Hand-over after the visit to a chain of home-appliance shops

They want a wall-mounted indoor unit for a split air conditioner, with its remote, for bedrooms and small living rooms. It cools at 2.5 kW and also heats. Plan for 200,000 a year. It sells on price, but must look tidy from the bed.

**Room and fixing**
- At most 900 mm long, 320 high and 240 deep, and 10 kg.
- Fitters leave 100 mm free up to the ceiling. Nothing may need more.
- The fixing must bear three times the unit's weight. Walls are poor, and units end up as much as 1° out of level.

**Connections (fixed)**
- R410A at up to 4.15 MPa, from flared tubes of 6.35 mm (7/16-20 UNF) and 9.52 mm (5/8-18 UNF).
- Drain hose for a 16 mm spigot. Up to 1 litre of water an hour, with no pump.
- 230 V, 50 Hz through a four-core cord, 9 mm thick, from the outdoor unit.
- Pipes, hose and cord leave to the left, to the right or downward, as the house demands.

**Use**
- Air is steered from the remote, from level to at least 60° down, and sideways by hand. The outlet closes when the unit is off.
- Owners wash the air filters every few weeks, without tools. Whatever they open must need no more than 35 N and stay open with both hands free.
- No drips in a humid room. At most 40 dB(A) at 1 m, and 40 W indoors.
- The remote works from 5 m on two AAA cells and is at most 140 x 65 x 26 mm.
- Safety to IEC 60335-2-40.

**Our means**
Our own presses, injection machines, tube and fin shop, machine shop, brazing, board assembly and paint line. Suppliers cover die casting, extrusion, rubber, foam, springs, plating, motors and fasteners.

The designer's answer:

**What the wall, the water and the gas ask**

1. **Load cases.** At the 10 kg limit, three times the weight is 294 N on the wall fixing. The coil sees 4.15 MPa. Water must find its way out by gravity with either end 1° low. The 100 mm under the ceiling rules out anything drawn upward.

**Moving air through a shallow box**

2. **One cross-flow wheel, 95 mm across and 600 long.** It draws along its whole length and blows along its whole length. Two double-inlet centrifugal blowers would need about half a wheel diameter free at each inlet. Four gaps of 48 mm lose 190 mm of a 615 mm coil. At 1,300 rpm the tips run at only π x 0.095 x 1,300 / 60 = 6.5 m/s, which helps the noise.

3. **A tight duct.** The scroll in the chassis has a radius of 78 and passes the wheel at 5 mm. A tongue on the drain pan, 3.4 mm from the wheel, parts suction from discharge.

4. **Direct drive from the right.** A 12 V, 15 W brushless motor holds an aluminium hub by a set screw on its shaft's flat. The far end runs on a 5 mm steel stub in an acetal bush. Rubber round the motor and the bush keeps hum out of the cabinet.

**Fitting the coil round the wheel**

5. **Three fin packs, folded over the wheel.** Each is 84 mm wide, so the face is 3 x 84 x 614 mm = 0.155 m². A flat coil standing over the pan would have only about 200 mm of height, even in a 320 mm cabinet, against 252 here.

6. **Two circuits of six hairpins, side by side.** Each has half the flow and half the length of a single circuit, so by the square law about an eighth of its pressure drop.

7. **Copper tube throughout.** Hairpins are 7 x 0.4 mm: 4.15 x 6.6 / 0.8 = 34 MPa. At their bends the outer wall may thin to 0.3 mm, which gives 46 MPa. Annealed copper breaks at about 200. Bends of 6 x 0.5 mm slip 6 mm into the hairpins and are brazed.

**Getting water out of either end**

8. **A level trough with a spigot at each end.** Hose and rubber plug change places to suit the house. A trough that fell one way would fix the exit. The trays under the coil's ends fall 1 in 60 to their spigots.

9. **A rear gutter** catches water behind the wheel and empties into the left tray. It is 16 mm deep. At 1° its far end rises 667 x tan 1° = 11.6 mm.

10. **Foam tape** lags the gutter, the trays, the scroll's back and the trough's front wall. The strip on that wall and another on the chassis's back wall stop air from going round the fins. A bare scroll may sweat, with cold air on one side and the room's air on the other; its 5 mm of foam stays more than 7 mm clear of the hose, on either spigot.

**Steering the air and reaching the filters**

11. **One flap, turned by a geared stepper through 98°.** Its chord goes from 25° above level, where it closes the outlet, to 73° below. Moulded stops end its travel, and the shut stop gives the controller its zero. Twelve vertical vanes in two linked banks turn by hand through 35° each way.

12. **Filters come out forward.** They are 193 mm deep, so they can't be drawn upward into 100 mm.

13. **The front panel swings up on two top pivots.** Opened 80°, it rises about 24 mm above the cabinet. A panel hinged below would hang in front of the outlet. Two sprung detents hold it up; two catches hold it shut.

**Hanging it on a poor wall**

14. **A 1 mm galvanised plate with four hooks and two feet.** The fitter levels and screws the light plate, then hangs the unit on it. Screws through the chassis would make him hold the whole unit while he drives them. With 294 N shared evenly, each 40 mm hook carries 73 N down and about 28 N outward: (73 x 5.4 + 28 x 9.5) / 6.7 mm³ = 100 MPa. The downward share alone bends the chassis above each slot to about 7 MPa. On an uneven wall two hooks may carry it all, at 200 MPa. Common DX51D, whose yield is usually over 140 but not assured, could bend. The plate is therefore S250GD, which yields at no less than 250 and costs a little more; the chassis, then at 14 MPa, is to be tested.

**Shells, mains and remote**

15. **HIPS for chassis, frame and pan; ABS for panel and flap,** which need snaps and a good face. The frame is 3 mm thick, because one sprue behind the panel must fill it: the longest flow is estimated at 570 mm, or 190 walls. A strut across the outlet feeds the strip beneath it.

16. **Terminals and main board sit in a flame-retardant box at the right,** reached through a window behind the panel. The coil's right end plate is earthed. A clear guide carries light between the frame's two windows and the indicator board, and flares toward the infrared receiver.

17. **The remote** has one silicone mat for all 13 keys, where separate switches and caps would add two dozen pieces.

**Making 200,000 a year**

- Chassis, frame, pan: injection moulding, with slides for side openings. Walls stay even and posts are cored from behind.
- Panel, flap and its keeper, vanes, filter frames, box and remote shells: moulding. The panel's and the flap's clips spring off the core; the vanes part through their pins.
- Wheel: SAN segments with tapered blades, ultrasonically welded. Hub and stub are moulded in.
- Fins: stamped with collars that set the 1.8 mm pitch.
- Tubes: bent, with radii of at least 1.5 diameters.
- Wall plate, end plates, cell contacts: progressive dies, one thickness each.
- Plug, rubber mounts, keypad: compression moulding.
- Bought: motors, unions and nuts, three-way branches, hose, foam, thermistors, terminals, display, cells, screws.

**Assembly**

1. Stack fins, lace and expand hairpins, braze bends, pipes and unions, and test for leaks.
2. Lay wheel, bearing and motor in the lagged chassis; screw down the motor cover.
3. Lower the coil over the wheel and screw it from behind.
4. Fit vanes, stepper and plug to the pan, and slip the flap's keeper on its pin; screw the pan on and add the hose.
5. Fit and wire the control box.
6. Add frame and flap, push the keeper over the flap's clip through the open outlet, then add filters and panel.
7. Test insulation and running.
8. Build the remote face down: keypad, board, lower shell, screws; then cells and door.

**Check against the brief**

- Size: met, 800 x 289 (over the hinge stops) x 213 mm.
- Ceiling: met, 24 mm of 100 with the panel open.
- Mass: met, about 8 kg.
- Three times the weight: met by calculation for the wall plate alone, at 200 of 250 MPa even if only two hooks carry it; the chassis is to be tested. The wall screws and plugs aren't chosen yet: they must bear 294 N down and about 112 N outward in a poor wall.
- 2.5 kW of cooling, and heating: to be tested. The fins are plain, which is simple to stamp but gives up some heat transfer.
- 4.15 MPa: met by calculation, 46 MPa at worst; every coil is leak-tested.
- Flare threads, 16 mm drain, four poles and a clamp for the 9 mm cord, filters out without tools: met.
- Choice of exits: met for hose and cord, 20 and 9 mm thick, through knockouts of at least 58 x 40 mm; bending the pipes round to the right is to be tested.
- A litre of water an hour at 1° out of level, with no pump: met, 11.6 of 16 mm in the gutter, which spills first.
- No drips: not met, since the trough's floor is bare and may sweat. It must be lagged like the trays before release; room for the foam has to be worked out without choking the outlet beneath. The rest is to be tested.
- Steering and closing: met, 73° down; the air's own angle is to be tested.
- Opening force: estimated at 28 N; to be tested. The catches overlap by only 0.7 mm, since deeper ones would pull too hard.
- Panel staying up: to be tested on the first mouldings.
- Noise: to be tested. Power: met, rated 30 of 40 W, of which the motors take 15 + 1 W.
- Remote: met on size, 120 x 55 x 23 mm over the keys, and on cells; 5 m reach to be tested.
- IEC 60335-2-40: to be tested.
- Tidy from the bed: the shut panel covers the frame's screws; the look is to be judged on a sample.
- Price: not costed, which must be done before release.
- 200,000 a year: not shown; hours on the presses and in brazing have to be worked out.

Two more trade-offs: the flap's clips hold by 0.15 mm a side, so that they strip from the mould, and the pipe tails have no clamp, so the fitter must hold them while he bends them. The second stays open: if bending strains the brazed joints, the chassis must get a clamp. A flap that slips off falls on the bed. So an acetal keeper, at the cost of one piece, slides along the middle pivot pin and boxes in one clip, whose jaws then can't spread; if an end slips, the flap still hangs from its middle. The pin is long enough for the keeper to wait beside the clip while the flap snaps on. The model doesn't yet have the lagging on the trough's floor.

design.py (build123d, millimetres) builds the pieces and their assembly, and ends with product, the parts list, where each made piece names the folder of its shop programs. Its other words: bodies: what moves as one, the first standing still; joins: how the copies of a body hold; joints: a tree, each at 0 in the pose drawn; after: joints that move first; holds_by: the pair that keeps a setting, or hand, or load; loose: taken away before the rest moves; stops: copies that meet at the end of a range; loops: pins that close a linkage; followers: pushed along until they touch; cables: drawn only; order: each copy with the way it comes from, and how far; show: about six seconds of the product at work; stands: false if it is held, hung or bolted down; mounted: what a wall, door or bench holds; comes_out: pulls right out; limbs: a latch, tab or flap that bends as part of its piece; carries: the load of its use; yearly: how many are made in a year; spec: the ratings, loads, sizes and flows of such a product; unit: two parts of one bought reducer or screw. Part 1 of 3:

FILE: design.py
"""Wall-mounted indoor unit of a split air conditioner, and its remote.

The wall is x = 0 and the unit runs along y. Cabinet pieces share one origin: the middle of the lower rear edge.
"""
from functools import cache
from math import cos, dist, radians, sin, sqrt, tan

from build123d import *


# Cabinet
HANG = 740
HALF, FRONT_HALF, HEIGHT, SEAM = 400, 394, 283, 62
WALL, FRAME_WALL, EDGE, DRAFT = 2.5, 3, 5, 0.6
SLOPE = tan(radians(DRAFT))
BELLY, BELLY_R, CREASE_X = (59.5, 180), 180, 187
BOW, BOW_R, BROW_Z = (-500, 178), 703, 269
OUTLET_HALF, OUTLET_X, LIP_LINE_X = 338, (94, 174.5), 179.5
RECESS_X, RECESS_Z = 185, 75
LAMP_X, LAMP_Y, LAMP_Z, LAMP_WINDOW = 147, 364, (27, 33.5), (14, 2.4)
KNOCKOUT_Y, SIDE_KNOCKOUT, FLOOR_KNOCKOUT = (-324, 324), (53, 7, 67), (50, 58)
GRILLE_X, GRILLE_HALF, GRILLE_PITCH, GRILLE_ROWS, GRILLE_COLUMNS, TONGUE_HALF = 4.3, 308, 12.5, 14, 8, 378
STRUT_Y, STRUT, GUIDE_PLATE, GUIDE_SCREW, GUIDE_FLARE = -23, 2, 2, (376.5, 37), (13, 1.8)

# Front panel
PANEL_HALF, PANEL_Z, PANEL_R, PANEL_CORNER = 391, (74, 274), 712.5, 12
HINGE, HINGE_Y, HINGE_PIN, HINGE_WIDTH, PANEL_OPEN, ARM_BACK, HORN_Z = (164, 264), 360, 6, 16, 80, 6.6, 289
CATCH_Y, CATCH_X, CATCH_WIDTH, NOSE, DETENT_ROOT, ARM_RIB_X = 358, 184, 12, (156.7, 253.2), 182, 194.5

# Flap, vanes and drain pan
FLAP_HALF, FLAP_X, FLAP_TILT = 335.5, (96.5, 170), 25
PIVOT, PIVOT_PIN, FLAP_OPEN, MIDDLE, FLAP_SKIN, FLAP_STOP_Y = (120, 22), 5, 98, -31, (3, 2.2, 1.6), 318
LIP, LIP_ANGLE, LIP_LENGTH = (60.7, 50), 54, 52
VANE_S, VANE_ARM, VANE_HEIGHT, VANE_PITCH, VANE_BANK, VANE_SWING = 8, 14, 42, 48, 6, 35
VANE, VANE_PIN, VANE_BOSS, VANE_TAB, HOLDER_LEG, HOLDER_CATCH = 1.5, 4, 3.5, (8.5, 11.5), (19, 33), 10
VANE_Y = [MIDDLE + VANE_PITCH * (k + 0.5) + 8 * (1 if k >= 0 else -1) for k in range(-VANE_BANK, VANE_BANK)]
DUCT_Y, PAN_Y, TRAY_Y, PAN_TAB_X, TROUGH_FOOT, TRAY_FALL = (-338, 270.5), (-372, 341), 302.5, 85, (173.5, 59), 1 / 60
TRAY_RIM, DAM_Y, DRY_RIM = 78, 324.5, 67  # the dam ends the right tray; beyond it the pan is dry, and low for the screwdriver
SPIGOT_X, SPIGOTS, SPIGOT_D, SPIGOT_BORE, HOSE_FALL = 42, [(-356, 63), (288, 63)], 16, 11.5, 2.2
STEPPER_Y, STEPPER_TILT, STEPPER_OFFSET, STEPPER_HOLES = 349, 19, 7, 31  # 24BYJ48 mounting face

# Chassis and fan
BACK_X, SCROLL, SCROLL_R, SHELF_Z, GUTTER_Z, GUTTER_Y = 7, (117, 103), 78, 149, 165, (-366, 311)
FAN, FAN_D, FAN_Y, SEGMENT, SEGMENTS, BLADES = (100, 122), 95, 269, 60, 10, 35
SEAT_D, SEAT_Y, STUB_D, STUB_LENGTH, STUB_SUNK = 26, -343, 5, 30, 8
HUB_D, HUB_LENGTH, HUB_SUNK, HUB_CHAMFER, SET_SCREW_AT = 20, 24, 9, 0.4, 17
MOTOR_Y, MOTOR_D, MOTOR_LENGTH, MOTOR_NOSE, SHAFT_D, SHAFT_FLAT, RING_D = 325.5, 76, 45, 34, 8, 3.5, 44

# Coil
SLAB, SLAB_START, SLAB_LEAN, COIL_Y, ROW_PITCH = (84, 25.4), (154, 93), (0, 50, 135), (-341, 274), 15.4
FIN, FIN_PITCH, FINS, TUBE_D, TUBE_WALL, TUBE_PITCH, TUBE_END = 0.15, 1.8, 341, 7, 0.4, 21, 279
BEND_D, BEND_WALL, BEND_LEG, SOCKET, GAS_D, GAS_WALL, TAIL_Y, UNION_Y = 6, 0.5, 7, 6, 9.52, 0.8, 385, (150, 195)
COIL_SEAL, PAN_SEAL, LAGGING = (16, 5), (40, 3), (36, 5)  # foam tapes
LEFT_LAGGING, RIGHT_LAGGING, REAR_LAGGING, LAGGING_AT = (112, 30), (70, 45), (23, 25), [(119, -356.5), (124, 294), (73, 287)]  # foam tapes that keep the trays from sweating
PLATE, PLATE_TOP, PLATE_TAB, PLATE_SCREW_Z, PLATE_SCREW_OUT = 1, 251, (204, 246, 16), (213, 237), 9
EARTH, AIR_SENSOR, GROMMET, CLINCH_HOLE = (135, 178), (160, 232), 8, 5.4

# Filters, wall plate, control box
FILTER_Z, FILTER_WIDTH, FILTER_DEPTH, FILTER_PITCH, FILTER_TONGUE = 256, 298, 193, 313, 115
FILTER_Y = [MIDDLE - FILTER_PITCH / 2, MIDDLE + FILTER_PITCH / 2]
TONGUE_Y = [y + s * FILTER_TONGUE for y in FILTER_Y for s in (-1, 1)]
SHEET, MOUNT_HALF, HOOK_Y, HOOK_WIDTH, HOOK_Z, FOOT_Y = 1, 224, (-195, -90, 90, 195), 40, 269, (-75, 75)
BOX_X, BOX_Y, BOX_Z, BOX_WALL, STANDOFF = (148, 189), (306, 385), (82, 240), 2.2, 8
BOX_MID, DECK_X = sum(BOX_Y) / 2, BOX_X[0] + BOX_WALL + STANDOFF
BOARD, MAIN_BOARD, MAIN_BOARD_Z, MAIN_HOLES = 1.6, (70, 104), 183, (62, 96)
LAMP_BOARD, LAMP_BOARD_AT, LAMP_HOLES = (30, 34), (140, 366, 42), [(-9, 11), (9, 11)]
PLUGS, POLES = {"fan": (-22, 29), "room": (-22, 46), "coil": (-13, 46), "stepper": (19, 46), "lamps": (29, 18)}, (15, 5, -5, -15)
TERMINAL, TERMINAL_HOLES, CLAMP_Z, CLAMP_HOLES, CORD_Y, CORD_D, BUZZER_Z = (328, 108), 20, 92, 20, 366, 9, 226

# Screws, as (y, z); pilot holes for tapping screws of 3.5, 2.9 and 2.2
PILOT, SMALL_PILOT, TINY_PILOT = 2.8, 2.3, 1.7
FRAME_SCREWS, FRAME_SCREW_X = [(-382, 88), (297, 88)], 191
PAN_SCREWS, BOX_SCREWS, LID_SCREW = [(-382, 63), (331, 73)], [(330, 247), (352, 68)], (360, 124)
MOTOR_SCREWS = [(MOTOR_Y + a, FAN[1] + b) for a, b in ((-33.5, -34), (33.5, -34), (0, 46.5))]

# Remote
REMOTE, REMOTE_AT, REMOTE_TURN, REMOTE_SEAM, REMOTE_WALL, REMOTE_END = (120, 55, 21), (342, 63), 71, 9.5, 1.8, 8.5
DISPLAY, DISPLAY_X, KEY_X, KEY_Y = (19, 44), -36.5, (-18, -6, 6, 21.5, 33.5), 11.5
POWER_KEY, MAIN_KEY, TIMER_KEY = ((9, 17.5), 3, 1.8), ((7, 15), 2.5, 1.4), ((6, 12), 2, 0.8)  # size, corner radius, height over the face
KEYS = list(zip([(x, side * KEY_Y) for x in KEY_X for side in (-1, 1)], [POWER_KEY] + 5 * [MAIN_KEY] + 4 * [TIMER_KEY]))
PIN_KEYS, PIN_KEY_D = [(40.5, 8 * k) for k in (-1, 0, 1)], 2.4  # set, check and reset: sunk, and pressed with a pen
REMOTE_SCREW_X, REMOTE_BOARD, REMOTE_BOARD_Z, IR_X = (-12.5, 49), (108, 46), 14.4, -51
BAY_X, BAY, CELL_LENGTH, CELL_Y, CELL_Z = 18, (52, 26.4), 44.3, 5.6, 7.2  # AAA cells
CONTACT_OUT, CONTACT, CONTACT_WIDTH, CONTACT_TANG, CONTACT_Z, SPRING_WIRE, SPRING_FREE = 25.8, 0.3, 6, 1.5, (3.8, 17), 0.5, 11
TANG_Y, BRIDGE_WIDTH, BRIDGE_SLOT_Z, LAND, JOINT_ROOM = 4, 2 * CELL_Y + CONTACT_WIDTH, 13.1, 2.8, 4
SPRING_LENGTH = 2 * CONTACT_OUT - CONTACT - CELL_LENGTH

X, Y, Z = Vector(1, 0, 0), Vector(0, 1, 0), Vector(0, 0, 1)
FRONT, BACK, UP, DOWN = (1, 0), (-1, 0), (0, 1), (0, -1)
CUT = Mode.SUBTRACT


# ---------------------------------------------------------------- Features
def section(corners):
    """A face through corners. A corner written as a list lies on an arc between its neighbours."""
    with BuildSketch() as sketch:
        with BuildLine():
            for a, b, c in zip(corners, corners[1:] + corners[:1], corners[2:] + corners[:2]):
                if isinstance(b, list):
                    ThreePointArc(a, tuple(b), c)
                elif not isinstance(a, list):
                    Line(a, b)
        make_face()
    return sketch.sketch


def bar(shape, y0, y1, root=(0, 0), opens=(0, 0)):
    """A section in x and z that runs from y0 to y1 at root; its ends spread by the draft toward opens."""
    with BuildPart() as part:
        with BuildSketch(Plane.XZ.offset(5 - y0)):
            add(section(shape) if isinstance(shape, list) else shape)
        extrude(amount=y1 - y0 + 10, dir=Y)
        for y, way in ((y0, 1), (y1, -1)):
            split(bisect_by=Plane((root[0], y, root[1]), z_dir=(opens[0] * SLOPE, way, opens[1] * SLOPE)))
    return part.part


def peg(at, way, d, length, draft=0):
    """A round of diameter d at its start, which grows by its draft."""
    plane = Plane(at, z_dir=way)
    if draft:
        return Solid.make_cone(d / 2, d / 2 + length * tan(radians(draft)), length, plane)
    return Solid.make_cylinder(d / 2, length, plane)


def pilot(at, way, d, depth):
    """A cored hole for a tapping screw."""
    return peg(at, way, d, depth, -DRAFT)


def pad(at, way, size, length, draft=DRAFT, r=0):
    """A rectangle at its start, which grows by its draft. size is (y, z) along x, and (x, y) along z."""
    with BuildPart() as part:
        with BuildSketch(Plane(at, x_dir=Y if way.X else X, z_dir=way)):
            RectangleRounded(*size, r) if r else Rectangle(*size)
        extrude(amount=length, taper=-draft)
    return part.part


def block(xs, ys, zs):
    return Solid.make_box(*(max(v) - min(v) for v in (xs, ys, zs)), Plane((min(xs), min(ys), min(zs))))


def folded(corners, thickness, radius):
    """The section of a bent strip round its middle line."""
    with BuildSketch() as sketch:
        with BuildLine():
            FilletPolyline(*corners, radius=radius + thickness / 2)
        trace(line_width=thickness)
    return sketch.sketch


def tube(path, d, wall):
    with BuildPart() as part:
        with BuildSketch(Plane(path @ 0, z_dir=path % 0)):
            Circle(d / 2)
            Circle(d / 2 - wall, mode=CUT)
        sweep(path=path)
    return part.part


def sweep_round(path, d):
    return Solid.sweep(Face(Wire.make_circle(d / 2, Plane(path @ 0, z_dir=path % 0))), path)


def route(corners, radius):
    with BuildLine() as line:
        FilletPolyline(*corners, radius=radius)
    return line.wire()


def post(x, y, z, root=0):
    """A hollow post from the back, with a screw boss at x."""
    return [peg((x, y, z), -X, 7, 12, DRAFT), peg((x - 11, y, z), -X, 13, x - 11 - root, 1.5)]


def post_bore(x, y, z):
    return peg((x - 13.5, y, z), -X, 8.6, x, 1.5)


def belly(x, inset=0):
    return x, BELLY[1] - sqrt((BELLY_R - inset) ** 2 - (x - BELLY[0]) ** 2)


def bow(z, r=BOW_R):
    return BOW[0] + sqrt(r**2 - (z - BOW[1]) ** 2), z


def back_wall(z, behind=0):
    return BACK_X + (280 - z) * SLOPE - behind, z


def scroll(z, behind=0):
    return SCROLL[0] - sqrt((SCROLL_R + behind) ** 2 - (z - SCROLL[1]) ** 2), z


def turned(point, angle, about=(0, 0)):
    x, z, a = point[0] - about[0], point[1] - about[1], radians(angle)
    return about[0] + x * cos(a) - z * sin(a), about[1] + x * sin(a) + z * cos(a)


def shifted(origin, step, angle=0):
    return turned((origin[0] + step[0], origin[1] + step[1]), angle, origin)


def lip(s, h=0):
    """A point s down the outlet's lower lip and h above it."""
    return shifted(LIP, (s, h), -LIP_ANGLE)


def at_y(point, y):
    return point[0], y, point[1]


# ---------------------------------------------------------------- Chassis
CHASSIS_POSTS = [(FRAME_SCREW_X, *FRAME_SCREWS[0]), *[(PAN_TAB_X, *s) for s in PAN_SCREWS], *[(BOX_X[0], *s) for s in BOX_SCREWS], *[(FAN[0], *s) for s in MOTOR_SCREWS]]
PLATE_SCREWS = [(y + side * (PLATE + PLATE_SCREW_OUT), z) for y, side in zip(COIL_Y, (-1, 1)) for z in PLATE_SCREW_Z]
RING_Y = [MOTOR_Y - MOTOR_LENGTH / 2 - 5, MOTOR_Y + MOTOR_LENGTH / 2 + 5]
SPRUE_Z, WALL_NORMAL = 157, Vector(1, 0, SLOPE).normalized()
UNDER_GUTTER = [scroll(SHELF_Z - 3, WALL), back_wall(SHELF_Z - 1.5, WALL)]


def chassis_back():
    """The room behind the back wall and the scroll; pipes and hose lie in its lower part."""
    corners = [(-5, 2.3), (57.5, 3), scroll(48.8, WALL), list(scroll(100, WALL)), *UNDER_GUTTER, back_wall(278.3, WALL), (-5, 278.5)]
    return bar(corners, WALL - HALF, HALF - WALL, (0, 0), BACK)


def gutter_room():
    corners = [back_wall(SHELF_Z + 1), scroll(SHELF_Z - 0.4, WALL), list(scroll(158, WALL)), scroll(GUTTER_Z + 1, WALL), back_wall(GUTTER_Z + 1)]
    return bar(corners, *GUTTER_Y, (0, SHELF_Z), UP)


def knockout(width, depth):
    """The groove round a pipe knockout, which is broken out on site."""
    with BuildSketch() as sketch:
        with Locations((0, depth / 2 - 15)):
            RectangleRounded(width, depth + 30, 20)
            RectangleRounded(width - 2.4, depth + 27.6, 18.8, mode=CUT)
        Rectangle(2 * width, 60, align=(Align.CENTER, Align.MAX), mode=CUT)
    return sketch.sketch


def blade_notches(side, y):
    return [block((3, 8), (side * (HALF - 4), side * (HALF + 1)), (21, 31)), block((3, 9), (y + side * 20, y + side * 29), (-1, 3))]


def foot_windows():
    """. The mould reaches through them to the barbs for the wall plate; the frame's lower strip rests in them."""
    return [pad((5.4, y, 5.9), X, (14, 7), 58) for y in FOOT_Y]


def make_chassis():
    with BuildPart() as part:
        add(block((0, SEAM), (-HALF, HALF), (0, HEIGHT)))
        fillet(part.edges().filter_by(Axis.X), EDGE)
        front = [(70, 280.9), back_wall(280.2), back_wall(SHELF_Z + 1), scroll(SHELF_Z - 0.5), list(scroll(100)), (60, 49.8), (60, 2.9), (70, 2.7)]
        add(bar(front, WALL - HALF, HALF - WALL, (SEAM, 0), FRONT), mode=CUT)
        add(block((-1, 70), (-TONGUE_HALF - 0.5, TONGUE_HALF + 0.5), (279.6, 290)), mode=CUT)
        add(block((0, BACK_X), (-TONGUE_HALF + 5, TONGUE_HALF - 5), (279, 280.65)))
        for y in (-290, -70, 230):  # barbs for the frame's top
            add(bar([(GRILLE_X + 0.2, 280), (BACK_X, 280), (BACK_X, 280.65), (GRILLE_X + 0.7, 282.7), (GRILLE_X + 0.2, 282.7)], y - 8, y + 8))
        # Top of the scroll, with the rear gutter behind it and a spout over the pan
        rim = [(7, SHELF_Z - 2), scroll(SHELF_Z - 2), list(scroll(158)), scroll(GUTTER_Z), (7, GUTTER_Z)]
        add(bar(rim, GUTTER_Y[0] - 2.2, GUTTER_Y[1] + 2.2, (70, 0), BACK))
        add(peg((74, SPIGOTS[0][0], SHELF_Z + 4), -X, 12, 26, DRAFT))
        add(gutter_room(), mode=CUT)
        add(peg((48, SPIGOTS[0][0], SHELF_Z + 4), X, 8, 27, DRAFT), mode=CUT)
        # Cradles for the bearing and the motor
        for y, d, high in [(SEAT_Y - 1.2, SEAT_D, 38), *[(y, RING_D, 51) for y in RING_Y]]:
            add(pad(at_y(FAN, y), -X, (2, high), 70))
            add(peg(at_y(FAN, y - 3), Y, d, 6), mode=CUT)
        for place in CHASSIS_POSTS:
            add(post(*place, root=5))
        add(chassis_back(), mode=CUT)
        for place in CHASSIS_POSTS:
            add([post_bore(*place), pilot(place, -X, PILOT, 14)], mode=CUT)
        add(peg((0, 0, SPRUE_Z), X, 4.5, 6.5, 1))
        for y in (-MOUNT_HALF + 15, MOUNT_HALF - 15):  # pads that bear on the wall plate
            add(pad((SHEET, y, SHELF_Z + 8), X, (2, 16), 6))
        for prong in ([(3, 27), (59, 26.4), (59, 35.4), (3, 34.8)], [(3, 56.4), (53, 55.9), (47.5, 64.5), (3, 64)]):  # fork for the drain hose
            add(bar(prong, 99.3, 100.7, (3, 0), FRONT))
        add([bar([(0.5, 2), (5.4, 2), (4.9, 4.4), (4.2, 4.4), (0.5, 2.4)], y - 6, y + 6) for y in FOOT_Y])  # barbs behind the wall plate's feet
        ramp = [(BACK_X, FILTER_Z - 0.3), (BACK_X + 3.2, FILTER_Z - 6), (BACK_X + 4.3, SHELF_Z), (BACK_X, SHELF_Z)]
        add([bar(ramp, y - 0.6, y + 0.6, (0, FILTER_Z), DOWN) for y in TONGUE_Y])  # ramps that lead the filters' tongues into their slots
        # Ways for pipes, cord and hose; slots for hooks and filters
        add([pad((40, 257, 25.6), X, (274, 44), 30), pad((8.6, TAIL_Y, 85), X, (23, 140), 60), pad((30, 370, 60), X, (13, 34), 40)], mode=CUT)
        add([peg((36, *s), X, 30, 36, DRAFT) for s in SPIGOTS] + foot_windows(), mode=CUT)
        add([block((0, 9), (y - HOOK_WIDTH / 2 - 1, y + HOOK_WIDTH / 2 + 1), (HOOK_Z - 11, HOOK_Z)) for y in HOOK_Y], mode=CUT)
        add([pad((0, y, FILTER_Z + 1.2), X, (17, 3), 9, 0) for y in TONGUE_Y], mode=CUT)
        add([peg((0, *s), X, 5, 9) for s in PLATE_SCREWS], mode=CUT)
        # Knockouts in both sides and in the underside, each with a notch for a blade
        deep, low, high = SIDE_KNOCKOUT
        for side, y in zip((-1, 1), KNOCKOUT_Y):
            with BuildSketch(Plane((10, side * HALF, (low + high) / 2), x_dir=-side * Z, z_dir=-side * Y)):
                add(knockout(high - low, deep - 10))
            extrude(amount=1.1, mode=CUT)
            with BuildSketch(Plane((10, y, 0), x_dir=-Y, z_dir=Z)):
                add(knockout(FLOOR_KNOCKOUT[1], FLOOR_KNOCKOUT[0] - 10))
            extrude(amount=1.1, mode=CUT)
            add(blade_notches(side, y), mode=CUT)
    return part.part


# ---------------------------------------------------------------- Front frame
HINGE_STOP = [shifted(HINGE, (along, ARM_BACK + 0.05), PANEL_OPEN) for along in (7, 26)]


@cache
def cabinet(inset=0):
    """The outside of the front frame, or the room inside it."""
    with BuildPart() as part:
        with BuildSketch(Plane.XZ):
            add(section([(-20, -1), belly(SEAM), list(belly(139)), belly(CREASE_X), bow(RECESS_Z + 1), list(bow(175)), bow(BROW_Z), [140, 278.3], (SEAM, HEIGHT), (-20, HEIGHT + 1.1)]))
            if inset:
                offset(amount=-inset, kind=Kind.INTERSECTION)
            fillet([v for v in vertices() if v.X > 150], 8 - inset)
        extrude(amount=HALF + 10, both=True)
        for side in (-1, 1):
            split(bisect_by=Plane((SEAM, side * (HALF - inset), 0), z_dir=(FRONT_HALF - HALF, side * (SEAM - bow(BOW[1])[0]), 0)))
        fillet([e for e in part.edges() if abs(e.center().Y) > 300 and e.center().X > 0], EDGE - inset)
        add(bar([(RECESS_X - inset, 53.5 - inset), (215, 52.5 - inset), (215, RECESS_Z + 1 + inset), (RECESS_X - inset, RECESS_Z + inset)], -OUTLET_HALF - inset, OUTLET_HALF + inset, (RECESS_X, 0), FRONT), mode=CUT)
    return part.part


def hinge_pocket(y):
    """The room that a hinge arm swings in. Its floor ends in the detent's nose."""
    corners = [(210, 247.5), (NOSE[0] + 0.3, 248.2), NOSE, shifted(HINGE, (0, -3.5)), shifted(HINGE, (0, 3.5)), *HINGE_STOP, (210, 292)]
    return bar(corners, y - HINGE_WIDTH / 2, y + HINGE_WIDTH / 2, HINGE, FRONT)


def frame_wells():
    return [peg((FRAME_SCREW_X + WALL, *s), X, 8.5, 10, 1) for s in FRAME_SCREWS]


def at_strut(shape):
    return bar(shape, STRUT_Y - STRUT / 2, STRUT_Y + STRUT / 2, (80, 0), (0.85, 0))


def strut():
    """. It arches over the flap's heel, and ties the strip under the outlet to the upper lip; in the mould it feeds that strip."""
    heel = [shifted(PIVOT, (31.3, 0), angle) for angle in (121, 180)]
    return at_strut([(184, 55.8), (103, 54.9), [86, 43], (80.5, 25), (80, 3), (OUTLET_X[0] - 1, 4.5), (OUTLET_X[0], 5.5), list(heel[1]), heel[0], (118, heel[0][1]), (170, 41.5), (173.5, 42.5), (184, 52.5)])

def make_frame():
    with BuildPart() as inside:
        # Filter rails; the middle one has a lip for each filter
        for y, width in ((MIDDLE - GRILLE_HALF, 11), (MIDDLE, 21), (MIDDLE + GRILLE_HALF, 11)):
            add([pad((110, y, 273), X, (1.2, 36), 95), pad((110, y, FILTER_Z - 1.9), X, (width, 1.2), 95)])
        add([pad((110, MIDDLE + s, FILTER_Z), X, (1.2, 3.4), 95) for s in (-4.8, 4.8)])
        # Hinge pockets, each with a detent tongue that holds the panel open
        for y in (-HINGE_Y, HINGE_Y):
            y0, y1 = y - HINGE_WIDTH / 2, y + HINGE_WIDTH / 2
            cheek = [(205, 244.7), (DETENT_ROOT, 245), (DETENT_ROOT - 1, 256), (156, 257), (137, 272), (137, 285), (205, 285)]
            add(bar(cheek, y0 - 2.2, y1 + 2.2, HINGE, FRONT))
            add(bar([(130, 250), (170, 250), (170, 290), (130, 290)], y0, y1, HINGE, BACK), mode=CUT)
            add(bar([(DETENT_ROOT, 245), (153.5, 245.3), (153.5, NOSE[1]), NOSE, (DETENT_ROOT, 252)], y0 + 0.4, y1 - 0.4, HINGE, FRONT))
        for y in (-CATCH_Y, CATCH_Y):  # ledges for the panel's catches
            add(pad((CATCH_X, y, PANEL_Z[0] - 1.5), X, (CATCH_WIDTH + 2, 2), 14))
        add([peg((FRAME_SCREW_X, *s), X, 13, 10, 1) for s in FRAME_SCREWS])
        add(peg((LAMP_X + GUIDE_PLATE, *GUIDE_SCREW), X, 5.8, 25, DRAFT))  # boss for the light guide
        add(pilot((LAMP_X + GUIDE_PLATE, *GUIDE_SCREW), X, SMALL_PILOT, 12), mode=CUT)
        add(cabinet(1), mode=Mode.INTERSECT)
    with BuildPart() as part:
        add(cabinet())
        add(cabinet(FRAME_WALL), mode=CUT)
        add([block((-30, SEAM), (-410, 410), (-10, 270)), block((-30, 0.5), (-410, 410), (0, 290))], mode=CUT)
        add([block((-30, SEAM), (side * TONGUE_HALF, side * 410), (0, 290)) for side in (-1, 1)], mode=CUT)
        add(inside.part)
        add([bar([(54, 2.5), (SEAM, 2.1), (93.5, 4.6), (93.5, 5.6), (54, 5.2)], y + s - 0.6, y + s + 0.6, (54, 0), FRONT) for y in FOOT_Y for s in (-4, 4)])  # ribs that rest on the chassis's floor
        for y in (-HINGE_Y, HINGE_Y):
            horn = [(138, 277), (165, 274), (165, HORN_Z), (158, HORN_Z)]  # the open panel's stop
            add([bar(horn, y + s - 1.1, y + s + 1.1, (0, HORN_Z), DOWN) for s in (-6.5, 6.5)])
            add([hinge_pocket(y), pad((ARM_RIB_X - 1, y, 210), X, (HINGE_WIDTH - 1, 80), 12)], mode=CUT)
            add(peg(at_y(HINGE, y - HINGE_WIDTH / 2 - 1), Y, HINGE_PIN, HINGE_WIDTH + 2))
        # Outlet, the line along its upper lip, and the indicator windows
        top, line = belly(OUTLET_X[1]), belly(LIP_LINE_X)
        add(bar([(OUTLET_X[0], -5), (200, -5), (200, top[1] + 0.5), (OUTLET_X[0], top[1] - 1.6)], -OUTLET_HALF, OUTLET_HALF, (OUTLET_X[0], 0), FRONT), mode=CUT)
        add(pad((line[0] - 1, 0, line[1] - 0.6), X, (2 * OUTLET_HALF, 1.2), 5), mode=CUT)
        for side in (-1, 1):
            add(bar([belly(OUTLET_X[1] - 1, 0.7), belly(LIP_LINE_X - 0.5, 0.7), (190, line[1] - 0.5), (190, 30)], side * OUTLET_HALF - 0.5, side * OUTLET_HALF + 0.5), mode=CUT)
        add([pad((LAMP_X - 1, LAMP_Y, z), X, LAMP_WINDOW, 30) for z in LAMP_Z], mode=CUT)
        add(strut())
        # Intake grille
        column = 2 * GRILLE_HALF / GRILLE_COLUMNS
        with BuildSketch(Plane.XY.offset(268)):
            with Locations((GRILLE_X, MIDDLE - GRILLE_HALF + 2.5)):
                with GridLocations(GRILLE_PITCH, column, GRILLE_ROWS, GRILLE_COLUMNS, align=Align.MIN):
                    Rectangle(GRILLE_PITCH - 3, column - 5, align=Align.MIN)
        extrude(amount=20, mode=CUT)
        # Behind the panel: filter slots, the service window, catch slots and screw wells
        add([pad((190, y, FILTER_Z + 1.5), X, (FILTER_WIDTH + 1.8, 3.4), 15) for y in FILTER_Y], mode=CUT)
        add(pad((190, BOX_MID, sum(BOX_Z) / 2), X, (BOX_Y[1] - BOX_Y[0] + 2, BOX_Z[1] - BOX_Z[0] + 2), 15), mode=CUT)
        add([pad((189, y, PANEL_Z[0] + 2.9), X, (CATCH_WIDTH + 1.5, 6.2), 10) for y in (-CATCH_Y, CATCH_Y)], mode=CUT)
        add(frame_wells() + [peg((FRAME_SCREW_X, *s), X, 4.5, 5) for s in FRAME_SCREWS], mode=CUT)
    return part.part


def make_light_guide():
    """A blade in each window carries the lamps' light out and the remote's in."""
    (width, height), (y, z), (run, rise) = LAMP_WINDOW, GUIDE_SCREW, GUIDE_FLARE
    with BuildPart() as part:
        with BuildSketch(Plane.YZ.offset(LAMP_X)):
            with Locations((LAMP_Y, (sum(LAMP_Z) + rise) / 2)):
                Rectangle(width - 0.3, LAMP_Z[1] - LAMP_Z[0] + height - 0.2 + rise)
            SlotCenterPoint((y - 3, z - 2), (y, z), 7)
            with Locations(GUIDE_SCREW):
                Circle(1.65, mode=CUT)
        extrude(amount=GUIDE_PLATE)
        add([pad((LAMP_X + GUIDE_PLATE, LAMP_Y, z), X, (width - 0.3, height - 0.2), 20, -DRAFT) for z in LAMP_Z])
        # The upper blade flares toward the receiver, and turns light that comes from below onto its lens
        root, half = (LAMP_X + GUIDE_PLATE, LAMP_Z[1]), (width - 0.3) / 2
        add(bar([root, shifted(root, (0, height / 2 - 0.1 + rise)), shifted(root, (run, 0))], LAMP_Y - half, LAMP_Y + half, root, BACK))
        add(peg(at_y(BELLY, 0), Y, 2 * BELLY_R, HALF), mode=Mode.INTERSECT)
    return part.part


# ---------------------------------------------------------------- Front panel, filters
@cache
def panel_body(inset=0):
    low, high = PANEL_Z
    with BuildPart() as part:
        add(pad((190, 0, (low + high) / 2), X, (2 * (PANEL_HALF - inset), high - low - 2 * inset), 30, -1, PANEL_CORNER - inset))
        add(peg(at_y(BOW, -HALF), Y, 2 * (PANEL_R - inset), 2 * HALF), mode=Mode.INTERSECT)
        fillet(part.faces().sort_by(Axis.X)[-1].edges(), 4 - inset)
    return part.part


def behind_panel():
    return peg(at_y(BOW, -HALF - 60), Y, 2 * (BOW_R + 1), 2 * HALF + 120)


def hinge_arm(y):
    """. A channel whose short, sprung jaws snap over the pin and take up its play; its long jaw rides over the detent. Two ribs lead its load into the panel."""
    with BuildPart() as part:
        with BuildSketch(mode=Mode.PRIVATE) as side:
            with Locations(HINGE):
                add(section([(41.5, 6), (39, 8.5), (35, 8.4), (30, ARM_BACK + 0.1), (-3, ARM_BACK - 0.2), (-12.8, 5.2), [-14, 4], (-12.8, 2.8), (-4, 2.8), (-4, -5.2), (43, -9)]))
                Circle(HINGE_PIN / 2 - 0.02, mode=CUT)
                Rectangle(8, HINGE_PIN - 0.5, align=(Align.MAX, Align.CENTER), mode=CUT)
                add(section([(0, -2.9), (11, -2.8), (11, -1.9), (0, -1.8)]), mode=CUT)
        half = HINGE_WIDTH / 2 - 0.5
        add(bar(side.sketch, y - half, y + half, HINGE, FRONT))
        hollow = [shifted(HINGE, p) for p in ((-20, 2.7), (50, 2), (50, -12), (-20, -12))]
        add(bar(hollow, y - half + WALL, y + half - WALL, HINGE, BACK), mode=CUT)
        rib = [(ARM_RIB_X, 257), (ARM_RIB_X, 235), bow(140, PANEL_R - 2), list(bow(200, PANEL_R - 2)), bow(257, PANEL_R - 2)]
        add([bar(rib, y + s - 0.7, y + s + 0.7, (ARM_RIB_X, 0), FRONT) for s in (-6, 6)])
    return part.part


def make_panel():
    with BuildPart() as part:
        add(panel_body())
        add([panel_body(WALL), behind_panel()], mode=CUT)
        add([hinge_arm(y) for y in (-HINGE_Y, HINGE_Y)])
        # Catches along the lower rim
        z = PANEL_Z[0] + 0.1
        catch = [(199, z + 0.05), (CATCH_X, z - 0.2), (CATCH_X - 1.1, z - 1.3), (CATCH_X - 1.6, z - 1.3), (CATCH_X - 3.2, z + 0.3), (CATCH_X - 3.2, z + 1.3), (199, z + 1.7)]
        add([bar(catch, y - CATCH_WIDTH / 2, y + CATCH_WIDTH / 2, (CATCH_X, 0), FRONT) for y in (-CATCH_Y, CATCH_Y)])
    return part.part


def make_filter_frame():
    """. Two tongues rest in the chassis; the lip is the finger grip."""
    with BuildPart() as part:
        with BuildSketch():
            Rectangle(FILTER_DEPTH, FILTER_WIDTH, align=(Align.MIN, Align.CENTER))
            with Locations((FILTER_DEPTH / 2, 0)):
                with GridLocations(61, 72, 3, 4):
                    RectangleRounded(58, 69, 2, mode=CUT)
            with Locations((0, -FILTER_TONGUE), (0, FILTER_TONGUE)):
                Rectangle(12, 14)
        extrude(amount=2)
        add(pad((FILTER_DEPTH + 0.4, 0, -7), Z, (1.8, 60), 9))
    return part.part


FILTER_X = back_wall(FILTER_Z)[0] + 0.1
MESH = (FILTER_DEPTH - 8, FILTER_WIDTH - 8, 0.3)


def make_filter_mesh():
    with BuildPart() as part:
        with BuildSketch():
            RectangleRounded(*MESH[:2], 2)
        extrude(amount=MESH[2])
    return part.part


# ---------------------------------------------------------------- Drain pan, flap and vanes
def flap_point(x, inset=0):
    """A point of the flap's skin about its pivot, with the chord level."""
    return turned(shifted(belly(x, inset), (-PIVOT[0], -PIVOT[1])), -FLAP_TILT)


PAN_TOP = [(185.5, 100), (183, 100), (142, 90.5), (141, 90.5), (129, 79.5), (125, TRAY_RIM), (60.3, TRAY_RIM)]
PAN_PARTING = [lip(3.4, -WALL), lip(LIP_LENGTH, -WALL), (PIVOT[0] - 4, PIVOT[1]), (PIVOT[0] + 4, PIVOT[1]), PAN_TOP[4]]
TROUGH = [TROUGH_FOOT, PAN_TOP[1], (185.3, 110)]
LIP_FALL, LIP_NORMAL = (Vector(at_y(turned(way, -LIP_ANGLE), 0)) for way in (FRONT, UP))
HEEL = flap_point(FLAP_X[0], FLAP_SKIN[0])
HEEL_RIB = shifted(HEEL, (1.2, 5.5))
FLAP_FOOT = [(5.4, -10.6), (4.4, 3.6), (-4.4, 3.6), (-5.4, -9)]  # the outline of the flap's clips and forks
STEPPER_SCREWS = [shifted(PIVOT, (s * STEPPER_HOLES / 2, STEPPER_OFFSET), STEPPER_TILT) for s in (-1, 1)]


def floor(x, under=0):
    """A point of the pan's floor, which falls toward the spigots."""
    return x, TROUGH_FOOT[1] - (TROUGH_FOOT[0] - x) * TRAY_FALL - under


def pan_rooms():
    """All that opens upward: the duct's mouth, the trough, the tray under the hairpins, the one under the return bends, and the dry end beyond its dam."""
    left, right = DUCT_Y
    tray = [(PAN_TAB_X + WALL, TRAY_RIM + 2), floor(PAN_TAB_X + 2.7), *TROUGH]
    return [
        bar([*PAN_PARTING, PAN_TOP[3], (141, 110), (30, 110), (50, 46)], left, right, PIVOT, UP),
        bar([(142, 110), PAN_TOP[2], (146, 73), floor(161), *TROUGH], left - 5, right + 4),
        bar([(62.6, 110), floor(63.3), *TROUGH], PAN_Y[0] + WALL, left - 2.7, (0, 55), UP),
        *[bar(tray, *ends, (0, 56), UP) for ends in ((right + 3, DAM_Y - WALL), (DAM_Y, PAN_Y[1] - WALL))],
        bar([(62.4, TRAY_RIM + 2), floor(62.7), floor(90), (90, TRAY_RIM + 2)], right + 3, TRAY_Y - WALL, (0, 56), UP),
        *[bar([(59, rim), (200, rim), (200, 110), (58, 110)], y, HALF, (0, 56), UP) for y, rim in ((right + 3, TRAY_RIM), (DAM_Y, DRY_RIM))],
    ]


def flap_pocket():
    """The blind end of the outlet, under the motor."""
    return bar([(PAN_TAB_X + WALL, 0), floor(PAN_TAB_X + 3.1, WALL), floor(160, WALL), (173, 44.2), (174, 0)], DUCT_Y[1] - 4, PAN_Y[1] - WALL, PIVOT, DOWN)


def under_trough(shape):
    return bar(shape, DUCT_Y[0], PAN_Y[1] - WALL, (163, 0), FRONT)


def make_pan():
    """. The ridge beside the wheel is the tongue. The trough is level, so that the hose can go on either spigot."""
    left, right = DUCT_Y
    keel = [belly(OUTLET_X[0], 3.6), list(belly(135, 3.6)), belly(171.5, 3.6), (174.3, 48.3), (185.45, 97.5)]
    with BuildPart() as part:
        add(bar([(60.8, 32.8), lip(44, -HOLDER_CATCH), *keel, *PAN_TOP], PAN_Y[0], right + 3, (0, 45), UP))
        add(bar([(PAN_TAB_X, TRAY_RIM), (PAN_TAB_X + 0.7, 7), *keel, (TROUGH_FOOT[0], TRAY_RIM)], right + 1, PAN_Y[1], PIVOT, UP))
        add(bar([(60.3, TRAY_RIM), floor(60.55, WALL), floor(PAN_TAB_X + 1, WALL), (PAN_TAB_X + 1, TRAY_RIM)], right + 1, TRAY_Y, PIVOT, UP))
        # The duct's end walls run back to the scroll, under the coil's end plates
        add(bar([(61, TRAY_RIM), scroll(TRAY_RIM, -1), list(scroll(64, -1)), scroll(53, -1), (61, 53)], left - 2.7, right + 3, (0, 55), UP))
        add(pan_rooms(), mode=CUT)
        under = [(50, 0), (50, 46), *PAN_PARTING, (130.7, 77.7), (139.7, 85.9), (143.8, 71.6), floor(160, WALL), (173, 44.2), (174, 0)]
        add([bar(under, left, right, PIVOT, DOWN), flap_pocket()], mode=CUT)
        add(bar([floor(50, WALL), floor(180, WALL), (180, 0), (50, 0)], -HALF, left - 2.7, (0, 55), DOWN), mode=CUT)
        # The duct's roof runs on under the trough to the outlet's lip, with a notch for the frame's strut
        add(under_trough([floor(163.6, WALL), floor(180, WALL), (180, 41)]), mode=CUT)
        add(bar([floor(158, WALL), floor(180, WALL), (180, 40), (158, 40)], STRUT_Y - 4, STRUT_Y + 4, (0, 56), DOWN), mode=CUT)
        # Centre support, pivot pins and the flap's two stops
        support = [shifted(PIVOT, (0, 4)), list(shifted(PIVOT, (-4, 0))), shifted(PIVOT, (1.5, -3.7)), (170, 47.5), (145, 72), (141, 88), PAN_TOP[4], (124, 26)]
        add(bar(support, MIDDLE - 1, MIDDLE + 1, PIVOT, UP))
        add([peg(at_y(PIVOT, MIDDLE - 10), Y, PIVOT_PIN, 16), peg(at_y(PIVOT, left - 1), Y, PIVOT_PIN, 8.5)])
        heel, shut = shifted(PIVOT, shifted(HEEL_RIB, (1, 0)), FLAP_TILT - FLAP_OPEN), belly(152, FLAP_SKIN[1] - 0.2)
        add([pad((x, FLAP_STOP_Y, z), Z, (12, 2), 57 - z) for x, z in ((heel[0] + 6.1, heel[1] - 3), (shut[0] - 6, shut[1]))])
        # Ledges for the vane holder, on both sides of its legs
        for s in (HOLDER_LEG[0] - 10.2, HOLDER_LEG[1] + 0.2):
            ledge = [lip(s, -WALL), lip(s + 9, -WALL), lip(s + 10, -2 * WALL), lip(s + 3.6, -2 * WALL)]
            add([bar(ledge, left - 1, left + 4), bar(ledge, right - 4, right + 1)])
        # Spigots for a 16 mm hose, with a bead beyond the clip; the wall over each is drafted upward
        for s in SPIGOTS:
            add(bar([(60, s[1]), (61, s[1]), (61, TRAY_RIM), (60.3, TRAY_RIM)], s[0] - 9, s[0] + 9))
            add([peg((SPIGOT_X, *s), X, SPIGOT_D, 20), peg((SPIGOT_X + 3.5, *s), -X, SPIGOT_D + 0.45, 3, -5)])
            add(peg((64, *s), -X, SPIGOT_BORE, 24, DRAFT), mode=CUT)
        # Screw tabs and the stepper's bosses
        for (y, z), y0, y1 in zip(PAN_SCREWS, (-7, -8), (11, 8)):
            add(block((PAN_TAB_X, PAN_TAB_X + WALL), (y + y0, y + y1), (z - 8, TRAY_RIM)))
            add(peg((PAN_TAB_X, y, z), X, 4.5, WALL), mode=CUT)
        for s in STEPPER_SCREWS:
            add(peg(at_y(s, STEPPER_Y), -Y, 6, 9, 1))
            add(pilot(at_y(s, STEPPER_Y), -Y, SMALL_PILOT, 9.4), mode=CUT)
        add(peg(at_y(PIVOT, PAN_Y[1] + 1), -Y, 9, 5), mode=CUT)
    return part.part


def make_flap():
    """Thick and ribbed behind the pivot and thin before it, so that the stepper holds it with no current."""
    rear, front = FLAP_X
    with BuildPart() as part:
        skin = [flap_point(rear), list(flap_point(135)), flap_point(front), flap_point(front - 1, FLAP_SKIN[2]), list(flap_point(135, FLAP_SKIN[1])), HEEL]
        add([bar(skin, -FLAP_HALF, FLAP_HALF), pad(at_y(HEEL_RIB, 0), -Z, (2, 2 * FLAP_HALF - 2), 6.5)])
        # Three clips for the pivot pins and two forks for the flats of the coupling
        with BuildSketch() as clip:
            add(section(FLAP_FOOT))
            Circle(PIVOT_PIN / 2 + 0.1, mode=CUT)
            Rectangle(PIVOT_PIN - 0.3, 5, align=(Align.CENTER, Align.MIN), mode=CUT)
            Rectangle(PIVOT_PIN - 1.4, 13, mode=CUT)
        add([bar(clip.sketch, y - 1.1, y + 1.1, (0, 0), DOWN) for y in (1.3 - FLAP_HALF, MIDDLE - 2.8, MIDDLE + 2.8)])
        with BuildSketch() as fork:
            add(section(FLAP_FOOT))
            Rectangle(3.1, 5, mode=CUT)
            Rectangle(2.6, 13, mode=CUT)
        add([bar(fork.sketch, y - 1.1, y + 1.1, (0, 0), DOWN) for y in (FLAP_HALF - 6, FLAP_HALF - 1.3)])
    return part.part


def make_flap_keeper():
    """It slides along the middle pivot pin and is pressed over a clip, whose jaws then can't spread."""
    y = MIDDLE - 2.8
    with BuildPart() as part:
        add(pad((0, y + 0.9, 0.3), -Y, (13.2, 10.6), 3.9, -DRAFT))
        add(bar([(0.99 * x, z) for x, z in FLAP_FOOT], y - 1.2, y + 5), mode=CUT)
        add(peg((0, y - 5, 0), Y, PIVOT_PIN + 0.4, 5), mode=CUT)
    return part.part


def make_vane_holder():
    """. The outlet's lower lip: a pivot hole for each vane, and a slot that ends its swing."""
    left, right = DUCT_Y[0] + 0.3, DUCT_Y[1] - 0.3
    with BuildPart() as part:
        add(bar([(0.3, 0), (LIP_LENGTH, 0), (LIP_LENGTH, -WALL), (3.4, -WALL), (0.3, -0.4)], left, right))
        add(pad((sum(HOLDER_LEG) / 2, (left + right) / 2, -12), Z, (2.3, right - left - 16), 10))
        for y, side in ((left, -1), (right, 1)):
            with BuildSketch(Plane.YZ.offset(HOLDER_LEG[0])):
                leg = [(0, -1), (0.15, -HOLDER_CATCH - 0.1), (0.9, -HOLDER_CATCH - 0.3), (0.9, -HOLDER_CATCH - 0.7), (-0.3, -13), (-1.2, -13), (-1.4, -1)]
                add(section([(y + side * out, h) for out, h in leg][::side]))
            extrude(amount=HOLDER_LEG[1] - HOLDER_LEG[0])
        add([peg((VANE_S, y, VANE_BOSS), -Z, 7, VANE_BOSS + 1, DRAFT) for y in VANE_Y])
        with BuildSketch(Plane.XY.offset(VANE_BOSS)):
            with Locations(*[(VANE_S, y) for y in VANE_Y]):
                Circle(VANE_PIN / 2)
                with Locations((9, 0)):
                    Rectangle(6, 2 * turned((VANE_TAB[1], VANE / 2), VANE_SWING)[1] + 0.1)
        extrude(amount=-VANE_BOSS - WALL, mode=CUT)
        add(block((30, LIP_LENGTH), (STRUT_Y - 3, STRUT_Y + 3), (-WALL, 0)), mode=CUT)  # notch for the frame's strut
    return part.part


def make_vane():
    """. The split pivot is sprung against its hole and keeps the setting."""
    with BuildPart() as part:
        top, seat = VANE_HEIGHT, VANE_BOSS
        add([peg((0, 0, seat), -Z, VANE_PIN - 0.2, seat + 2.8, 2.5), peg((0, 0, -2.8), -Z, VANE_PIN + 1, 2.4, -18)])
        add([block((-3, 3), (s * 1.6, s * 3), (-6, seat)) for s in (-1, 1)], mode=CUT)
        add([peg((VANE_ARM, 0, top), Z, 3, 1.9), peg((VANE_ARM, 0, top + 1.9), Z, 4, 2, -16)])
        add([block((VANE_ARM - 3, VANE_ARM + 3), (s * 1.2, s * 3), (top, top + 5)) for s in (-1, 1)], mode=CUT)
        add(bar([(-12, 1), (-4, 1), (-4, seat + 0.5), (4, seat + 0.5), (4, 1), (17, 1), (17, top), (-3, top), (-12, 30)], -VANE / 2, VANE / 2))
        add([block(VANE_TAB, (-VANE / 2, VANE / 2), (-4, 1)), peg((0, 0, seat), Z, 6, 1.6), peg((VANE_ARM, 0, top), -Z, 5, 1.5)])
        add([block((-0.7, 0.7), (-3, 3), (-6, seat)), block((VANE_ARM - 0.5, VANE_ARM + 0.5), (-3, 3), (top - 7, top + 5))], mode=CUT)
    return part.part


def make_link_bar():
    """. A springy strip that is pressed over the pins of one bank of vanes."""
    with BuildPart() as part:
        with BuildSketch():
            with Locations((0, VANE_PITCH * (VANE_BANK - 1) / 2)):
                RectangleRounded(8, VANE_PITCH * (VANE_BANK - 1) + 16, 2)
            with Locations(*[(0, k * VANE_PITCH) for k in range(VANE_BANK)]):
                Circle(1.6, mode=CUT)
        extrude(amount=VANE)
    return part.part


def flatted(d, flats, z, length):
    with BuildPart() as part:
        with BuildSketch(Plane.XY.offset(z)):
            Circle(d / 2)
            Rectangle(flats, d + 1, mode=Mode.INTERSECT)
        extrude(amount=length)
    return part.part


def make_stepper():
    with BuildPart() as part:
        add(peg((0, STEPPER_OFFSET, 0), Z, 24, 19))
        with BuildSketch():
            with Locations((0, STEPPER_OFFSET)):
                SlotCenterToCenter(STEPPER_HOLES, 7)
                with GridLocations(STEPPER_HOLES, 0, 2, 1):
                    Circle(1.7, mode=CUT)
        extrude(amount=0.8)
        add([peg((0, 0, 0), -Z, 9, 1.5), block((-7, 7), (15, 23), (2, 18))])
        add(peg((0, 0, 8), -Z, 5.1, 10), mode=CUT)
    return part.part


def make_stepper_shaft():
    with BuildPart() as part:
        add(flatted(5, 3, -10, 6))
        add(peg((0, 0, -4), Z, 5, 11.9))
    return part.part

def make_coupling():
    """. Its socket takes the 5 x 3 flats of the 24BYJ48; its flange keeps it on the shaft."""
    with BuildPart() as part:
        add([peg((0, 0, -4.2), -Z, 8.4, 2, DRAFT), peg((0, 0, -6.2), -Z, 11, 1.5), peg((0, 0, -7.7), -Z, 8.4, 4.5, -DRAFT), flatted(4.8, 3, -22, 10)])
        add(flatted(5.15, 3.1, -10.2, 6), mode=CUT)
    return part.part


def make_hose():
    return tube(route([(0, 0, 0), (-44, 0, 0), (-44, 480, 0)], 22), SPIGOT_D + 4.4, 2.5)

def make_drain_plug():
    """. A hollow bung for the spare spigot, pulled out by its flange."""
    with BuildPart() as part:
        add([peg((0, 0, 0), -Z, SPIGOT_D + 3, 2), peg((0, 0, 0), Z, SPIGOT_BORE + 1, 12), peg((0, 0, 12), Z, SPIGOT_BORE + 1, 2, -25)])
        add(peg((0, 0, -2), Z, 8, 13.5, -1), mode=CUT)
    return part.part


def make_hose_clip():
    with BuildPart() as part:
        add([peg((0, 0, 0), -X, SPIGOT_D + 5.2, 8), block((-8, 0), (-2.1, 2.1), (0, 14))])
        add([peg((0, 0, 0), -X, SPIGOT_D + 4, 8), block((-8, 0), (-1.5, 1.5), (0, 14))], mode=CUT)
    return part.part


# ---------------------------------------------------------------- Fan
def make_fan_segment():
    """Forward-curved blades on a ring; the recess locates the next segment's blade tips for welding."""
    with BuildPart() as blade:
        with BuildSketch(Plane.XY.offset(2)):
            with BuildLine(mode=Mode.PRIVATE) as camber:
                RadiusArc((37.6, 0), turned((46.2, 0), 8), -9)
            SlotArc(camber.wire(), 2.1)
        extrude(amount=SEGMENT - 1.5, taper=DRAFT)
    with BuildPart() as part:
        with BuildSketch():
            Circle(FAN_D / 2)
            Circle(35.5, mode=CUT)
        extrude(amount=2)
        with PolarLocations(0, BLADES):
            add(blade.part)
        add(blade_recess(), mode=CUT)
    return part.part


def blade_recess():
    with BuildPart() as part:
        with BuildSketch():
            Circle(46.7)
            Circle(37.1, mode=CUT)
        extrude(amount=0.5)
    return part.part


def make_drive_segment():
    with BuildPart() as part:
        add([make_fan_segment(), peg((0, 0, 0), Z, 72, 2), peg((0, 0, HUB_SUNK), -Z, HUB_D + 5, HUB_SUNK - 1, 1)])
        add(Pos(Z=HUB_SUNK - HUB_LENGTH) * make_pin(HUB_D, HUB_LENGTH, HUB_CHAMFER), mode=CUT)
    return part.part


def make_end_disc():
    with BuildPart() as part:
        add([peg((0, 0, 0), Z, FAN_D, 2), peg((0, 0, -STUB_SUNK - 2), Z, 9.5, STUB_SUNK + 2, 1)])
        add([blade_recess(), Pos(Z=-STUB_SUNK) * make_stub_shaft()], mode=CUT)
    return part.part


def make_hub():
    """The knurled end is moulded into the drive segment."""
    with BuildPart() as part:
        add(peg((0, 0, 0), -Z, HUB_D, HUB_LENGTH))
        add(peg((0, 0, 0), -Z, SHAFT_D, HUB_LENGTH), mode=CUT)
        chamfer(part.edges().group_by(Axis.Z)[0] + part.edges().group_by(Axis.Z)[-1], HUB_CHAMFER)
        add(peg((0, 0, -SET_SCREW_AT), X, 4, HUB_D), mode=CUT)
    return part.part


def make_stub_shaft():
    """The knurled end is moulded into the end disc; the other is ground."""
    return make_pin(STUB_D, STUB_LENGTH)


def make_bush():
    with BuildPart() as part:
        add([peg((0, 0, 0), Z, 14, 1.5), peg((0, 0, 1.5), Z, 10.4, 10, -DRAFT)])
        add(peg((0, 0, 11.5), -Z, STUB_D + 0.2, 11.5, DRAFT), mode=CUT)
    return part.part


def make_bearing_seat():
    """Soft enough to let the bush align itself; its groove takes the cradle and the coil's end plate."""
    with BuildPart() as part:
        add([peg((0, 0, 0), Z, SEAT_D + 4, 2), peg((0, 0, 0), Z, SEAT_D + 0.4, 9), peg((0, 0, 7), Z, SEAT_D + 4, 3)])
        add(peg((0, 0, 0), Z, 10, 10), mode=CUT)
    return part.part


def make_motor():
    with BuildPart() as part:
        Cylinder(MOTOR_D / 2, MOTOR_LENGTH)
        fillet(part.edges().filter_by(GeomType.CIRCLE), 4)
        Cylinder(MOTOR_NOSE / 2, MOTOR_LENGTH + 20)
        add(peg((0, 0, -20), Z, SHAFT_D + 0.1, 60), mode=CUT)
    return part.part


def make_motor_shaft():
    with BuildPart() as part:
        add(peg((0, 0, -19.9), Z, SHAFT_D - 0.02, 81))
        add(block((SHAFT_FLAT, 5), (-4, 4), (41, 62)), mode=CUT)
    return part.part


def make_motor_ring():
    with BuildPart() as part:
        add([peg((0, 0, 0), Z, RING_D + 8, 3.6), peg((0, 0, 0), Z, RING_D + 1, 10)])
        add(peg((0, 0, 0), Z, MOTOR_NOSE - 0.4, 10), mode=CUT)
    return part.part


def motor_hood(inset):
    r, half = MOTOR_D / 2 + 4.2 - inset, MOTOR_LENGTH / 2 + 6 - inset
    return bar([shifted(FAN, (0, -r)), [FAN[0] + r - 0.7, FAN[1]], shifted(FAN, (0, r))], MOTOR_Y - half, MOTOR_Y + half, (FAN[0] + 10, 0), BACK)


def make_motor_cover():
    with BuildPart() as part:
        add(motor_hood(0))
        add([pad((FAN[0], MOTOR_Y, z), X, (width, 12), WALL, 0, 4) for (_, z), width in zip(MOTOR_SCREWS[1:], (79, 20))])
        add([motor_hood(2.2), peg(at_y(FAN, MOTOR_Y - 40), Y, RING_D, 80)], mode=CUT)
        add([peg((FAN[0], *s), X, 4.2, WALL) for s in MOTOR_SCREWS], mode=CUT)
    return part.part


# ---------------------------------------------------------------- Coil
FIN_HOLES = [(TUBE_PITCH * (k + 0.5) / 2, SLAB[1] / 2 + ROW_PITCH * (k % 2 - 0.5)) for k in range(8)]
SLAB_ORIGINS = [SLAB_START]
for lean, following in zip(SLAB_LEAN, SLAB_LEAN[1:]):
    SLAB_ORIGINS.append(shifted(shifted(SLAB_ORIGINS[-1], (0, SLAB[0] + 0.3), lean), (0, 0.3), following))
TUBES = [shifted(origin, (b, a), lean) for origin, lean in zip(SLAB_ORIGINS, SLAB_LEAN) for a, b in FIN_HOLES]
# Two like circuits part at the middle of the coil: out along the inner row (even tubes), and back along the outer one
HAIRPINS = [(k + j, k + j + 2) for k in range(0, 24, 4) for j in (0, 1)]
RETURNS, TURNS = [(2, 4), (3, 5), (18, 20), (19, 21)], [(0, 1), (22, 23)]
CROSSOVERS, BRIDGES, INLET, OUTLET = [(6, 8), (14, 16)], [(7, 9), (15, 17)], (10, 12), (11, 13)
BEND_Y, BEND_HEIGHT, STEM = TUBE_END - SOCKET, BEND_LEG + TUBE_PITCH / 2, 12
LIQUID_R, GAS_R, SLEEVE_Y, SLEEVE_WALL, SLEEVE_SHORT, HAIRPIN_LEG, POCKET_LENGTH = 12, 24, 303, 5, 60, TUBE_END - COIL_Y[0] + 4, 22


def midway(pair, y):
    return (Vector(at_y(TUBES[pair[0]], y)) + Vector(at_y(TUBES[pair[1]], y))) / 2


def tail(pair, end):
    """The corners of a pipe from its branch to the right end, back to the wall, down, and along the pipe recess."""
    x, y, z = midway(pair, BEND_Y + BEND_HEIGHT + STEM - SOCKET)
    return [(x, y, z), (x, TAIL_Y, z), (end[0], TAIL_Y, z), (end[0], TAIL_Y, end[2]), end]


LIQUID_RUN, GAS_RUN = tail(INLET, (41, UNION_Y[0], 36)), tail(OUTLET, (19, UNION_Y[1], 17))
POCKET_WAY = (Vector(at_y(TUBES[BRIDGES[0][1]], 0)) - midway(BRIDGES[0], 0)).normalized()
POCKET_AT = midway(BRIDGES[0], BEND_Y + BEND_HEIGHT + BEND_D) - POCKET_WAY * POCKET_LENGTH / 2
SEAL_Y, SEAL_LENGTH, SEAL_Z = sum(COIL_Y) / 2, COIL_Y[1] - COIL_Y[0] - 1, shifted(SLAB_ORIGINS[-1], SLAB[::-1], SLAB_LEAN[-1])[1]
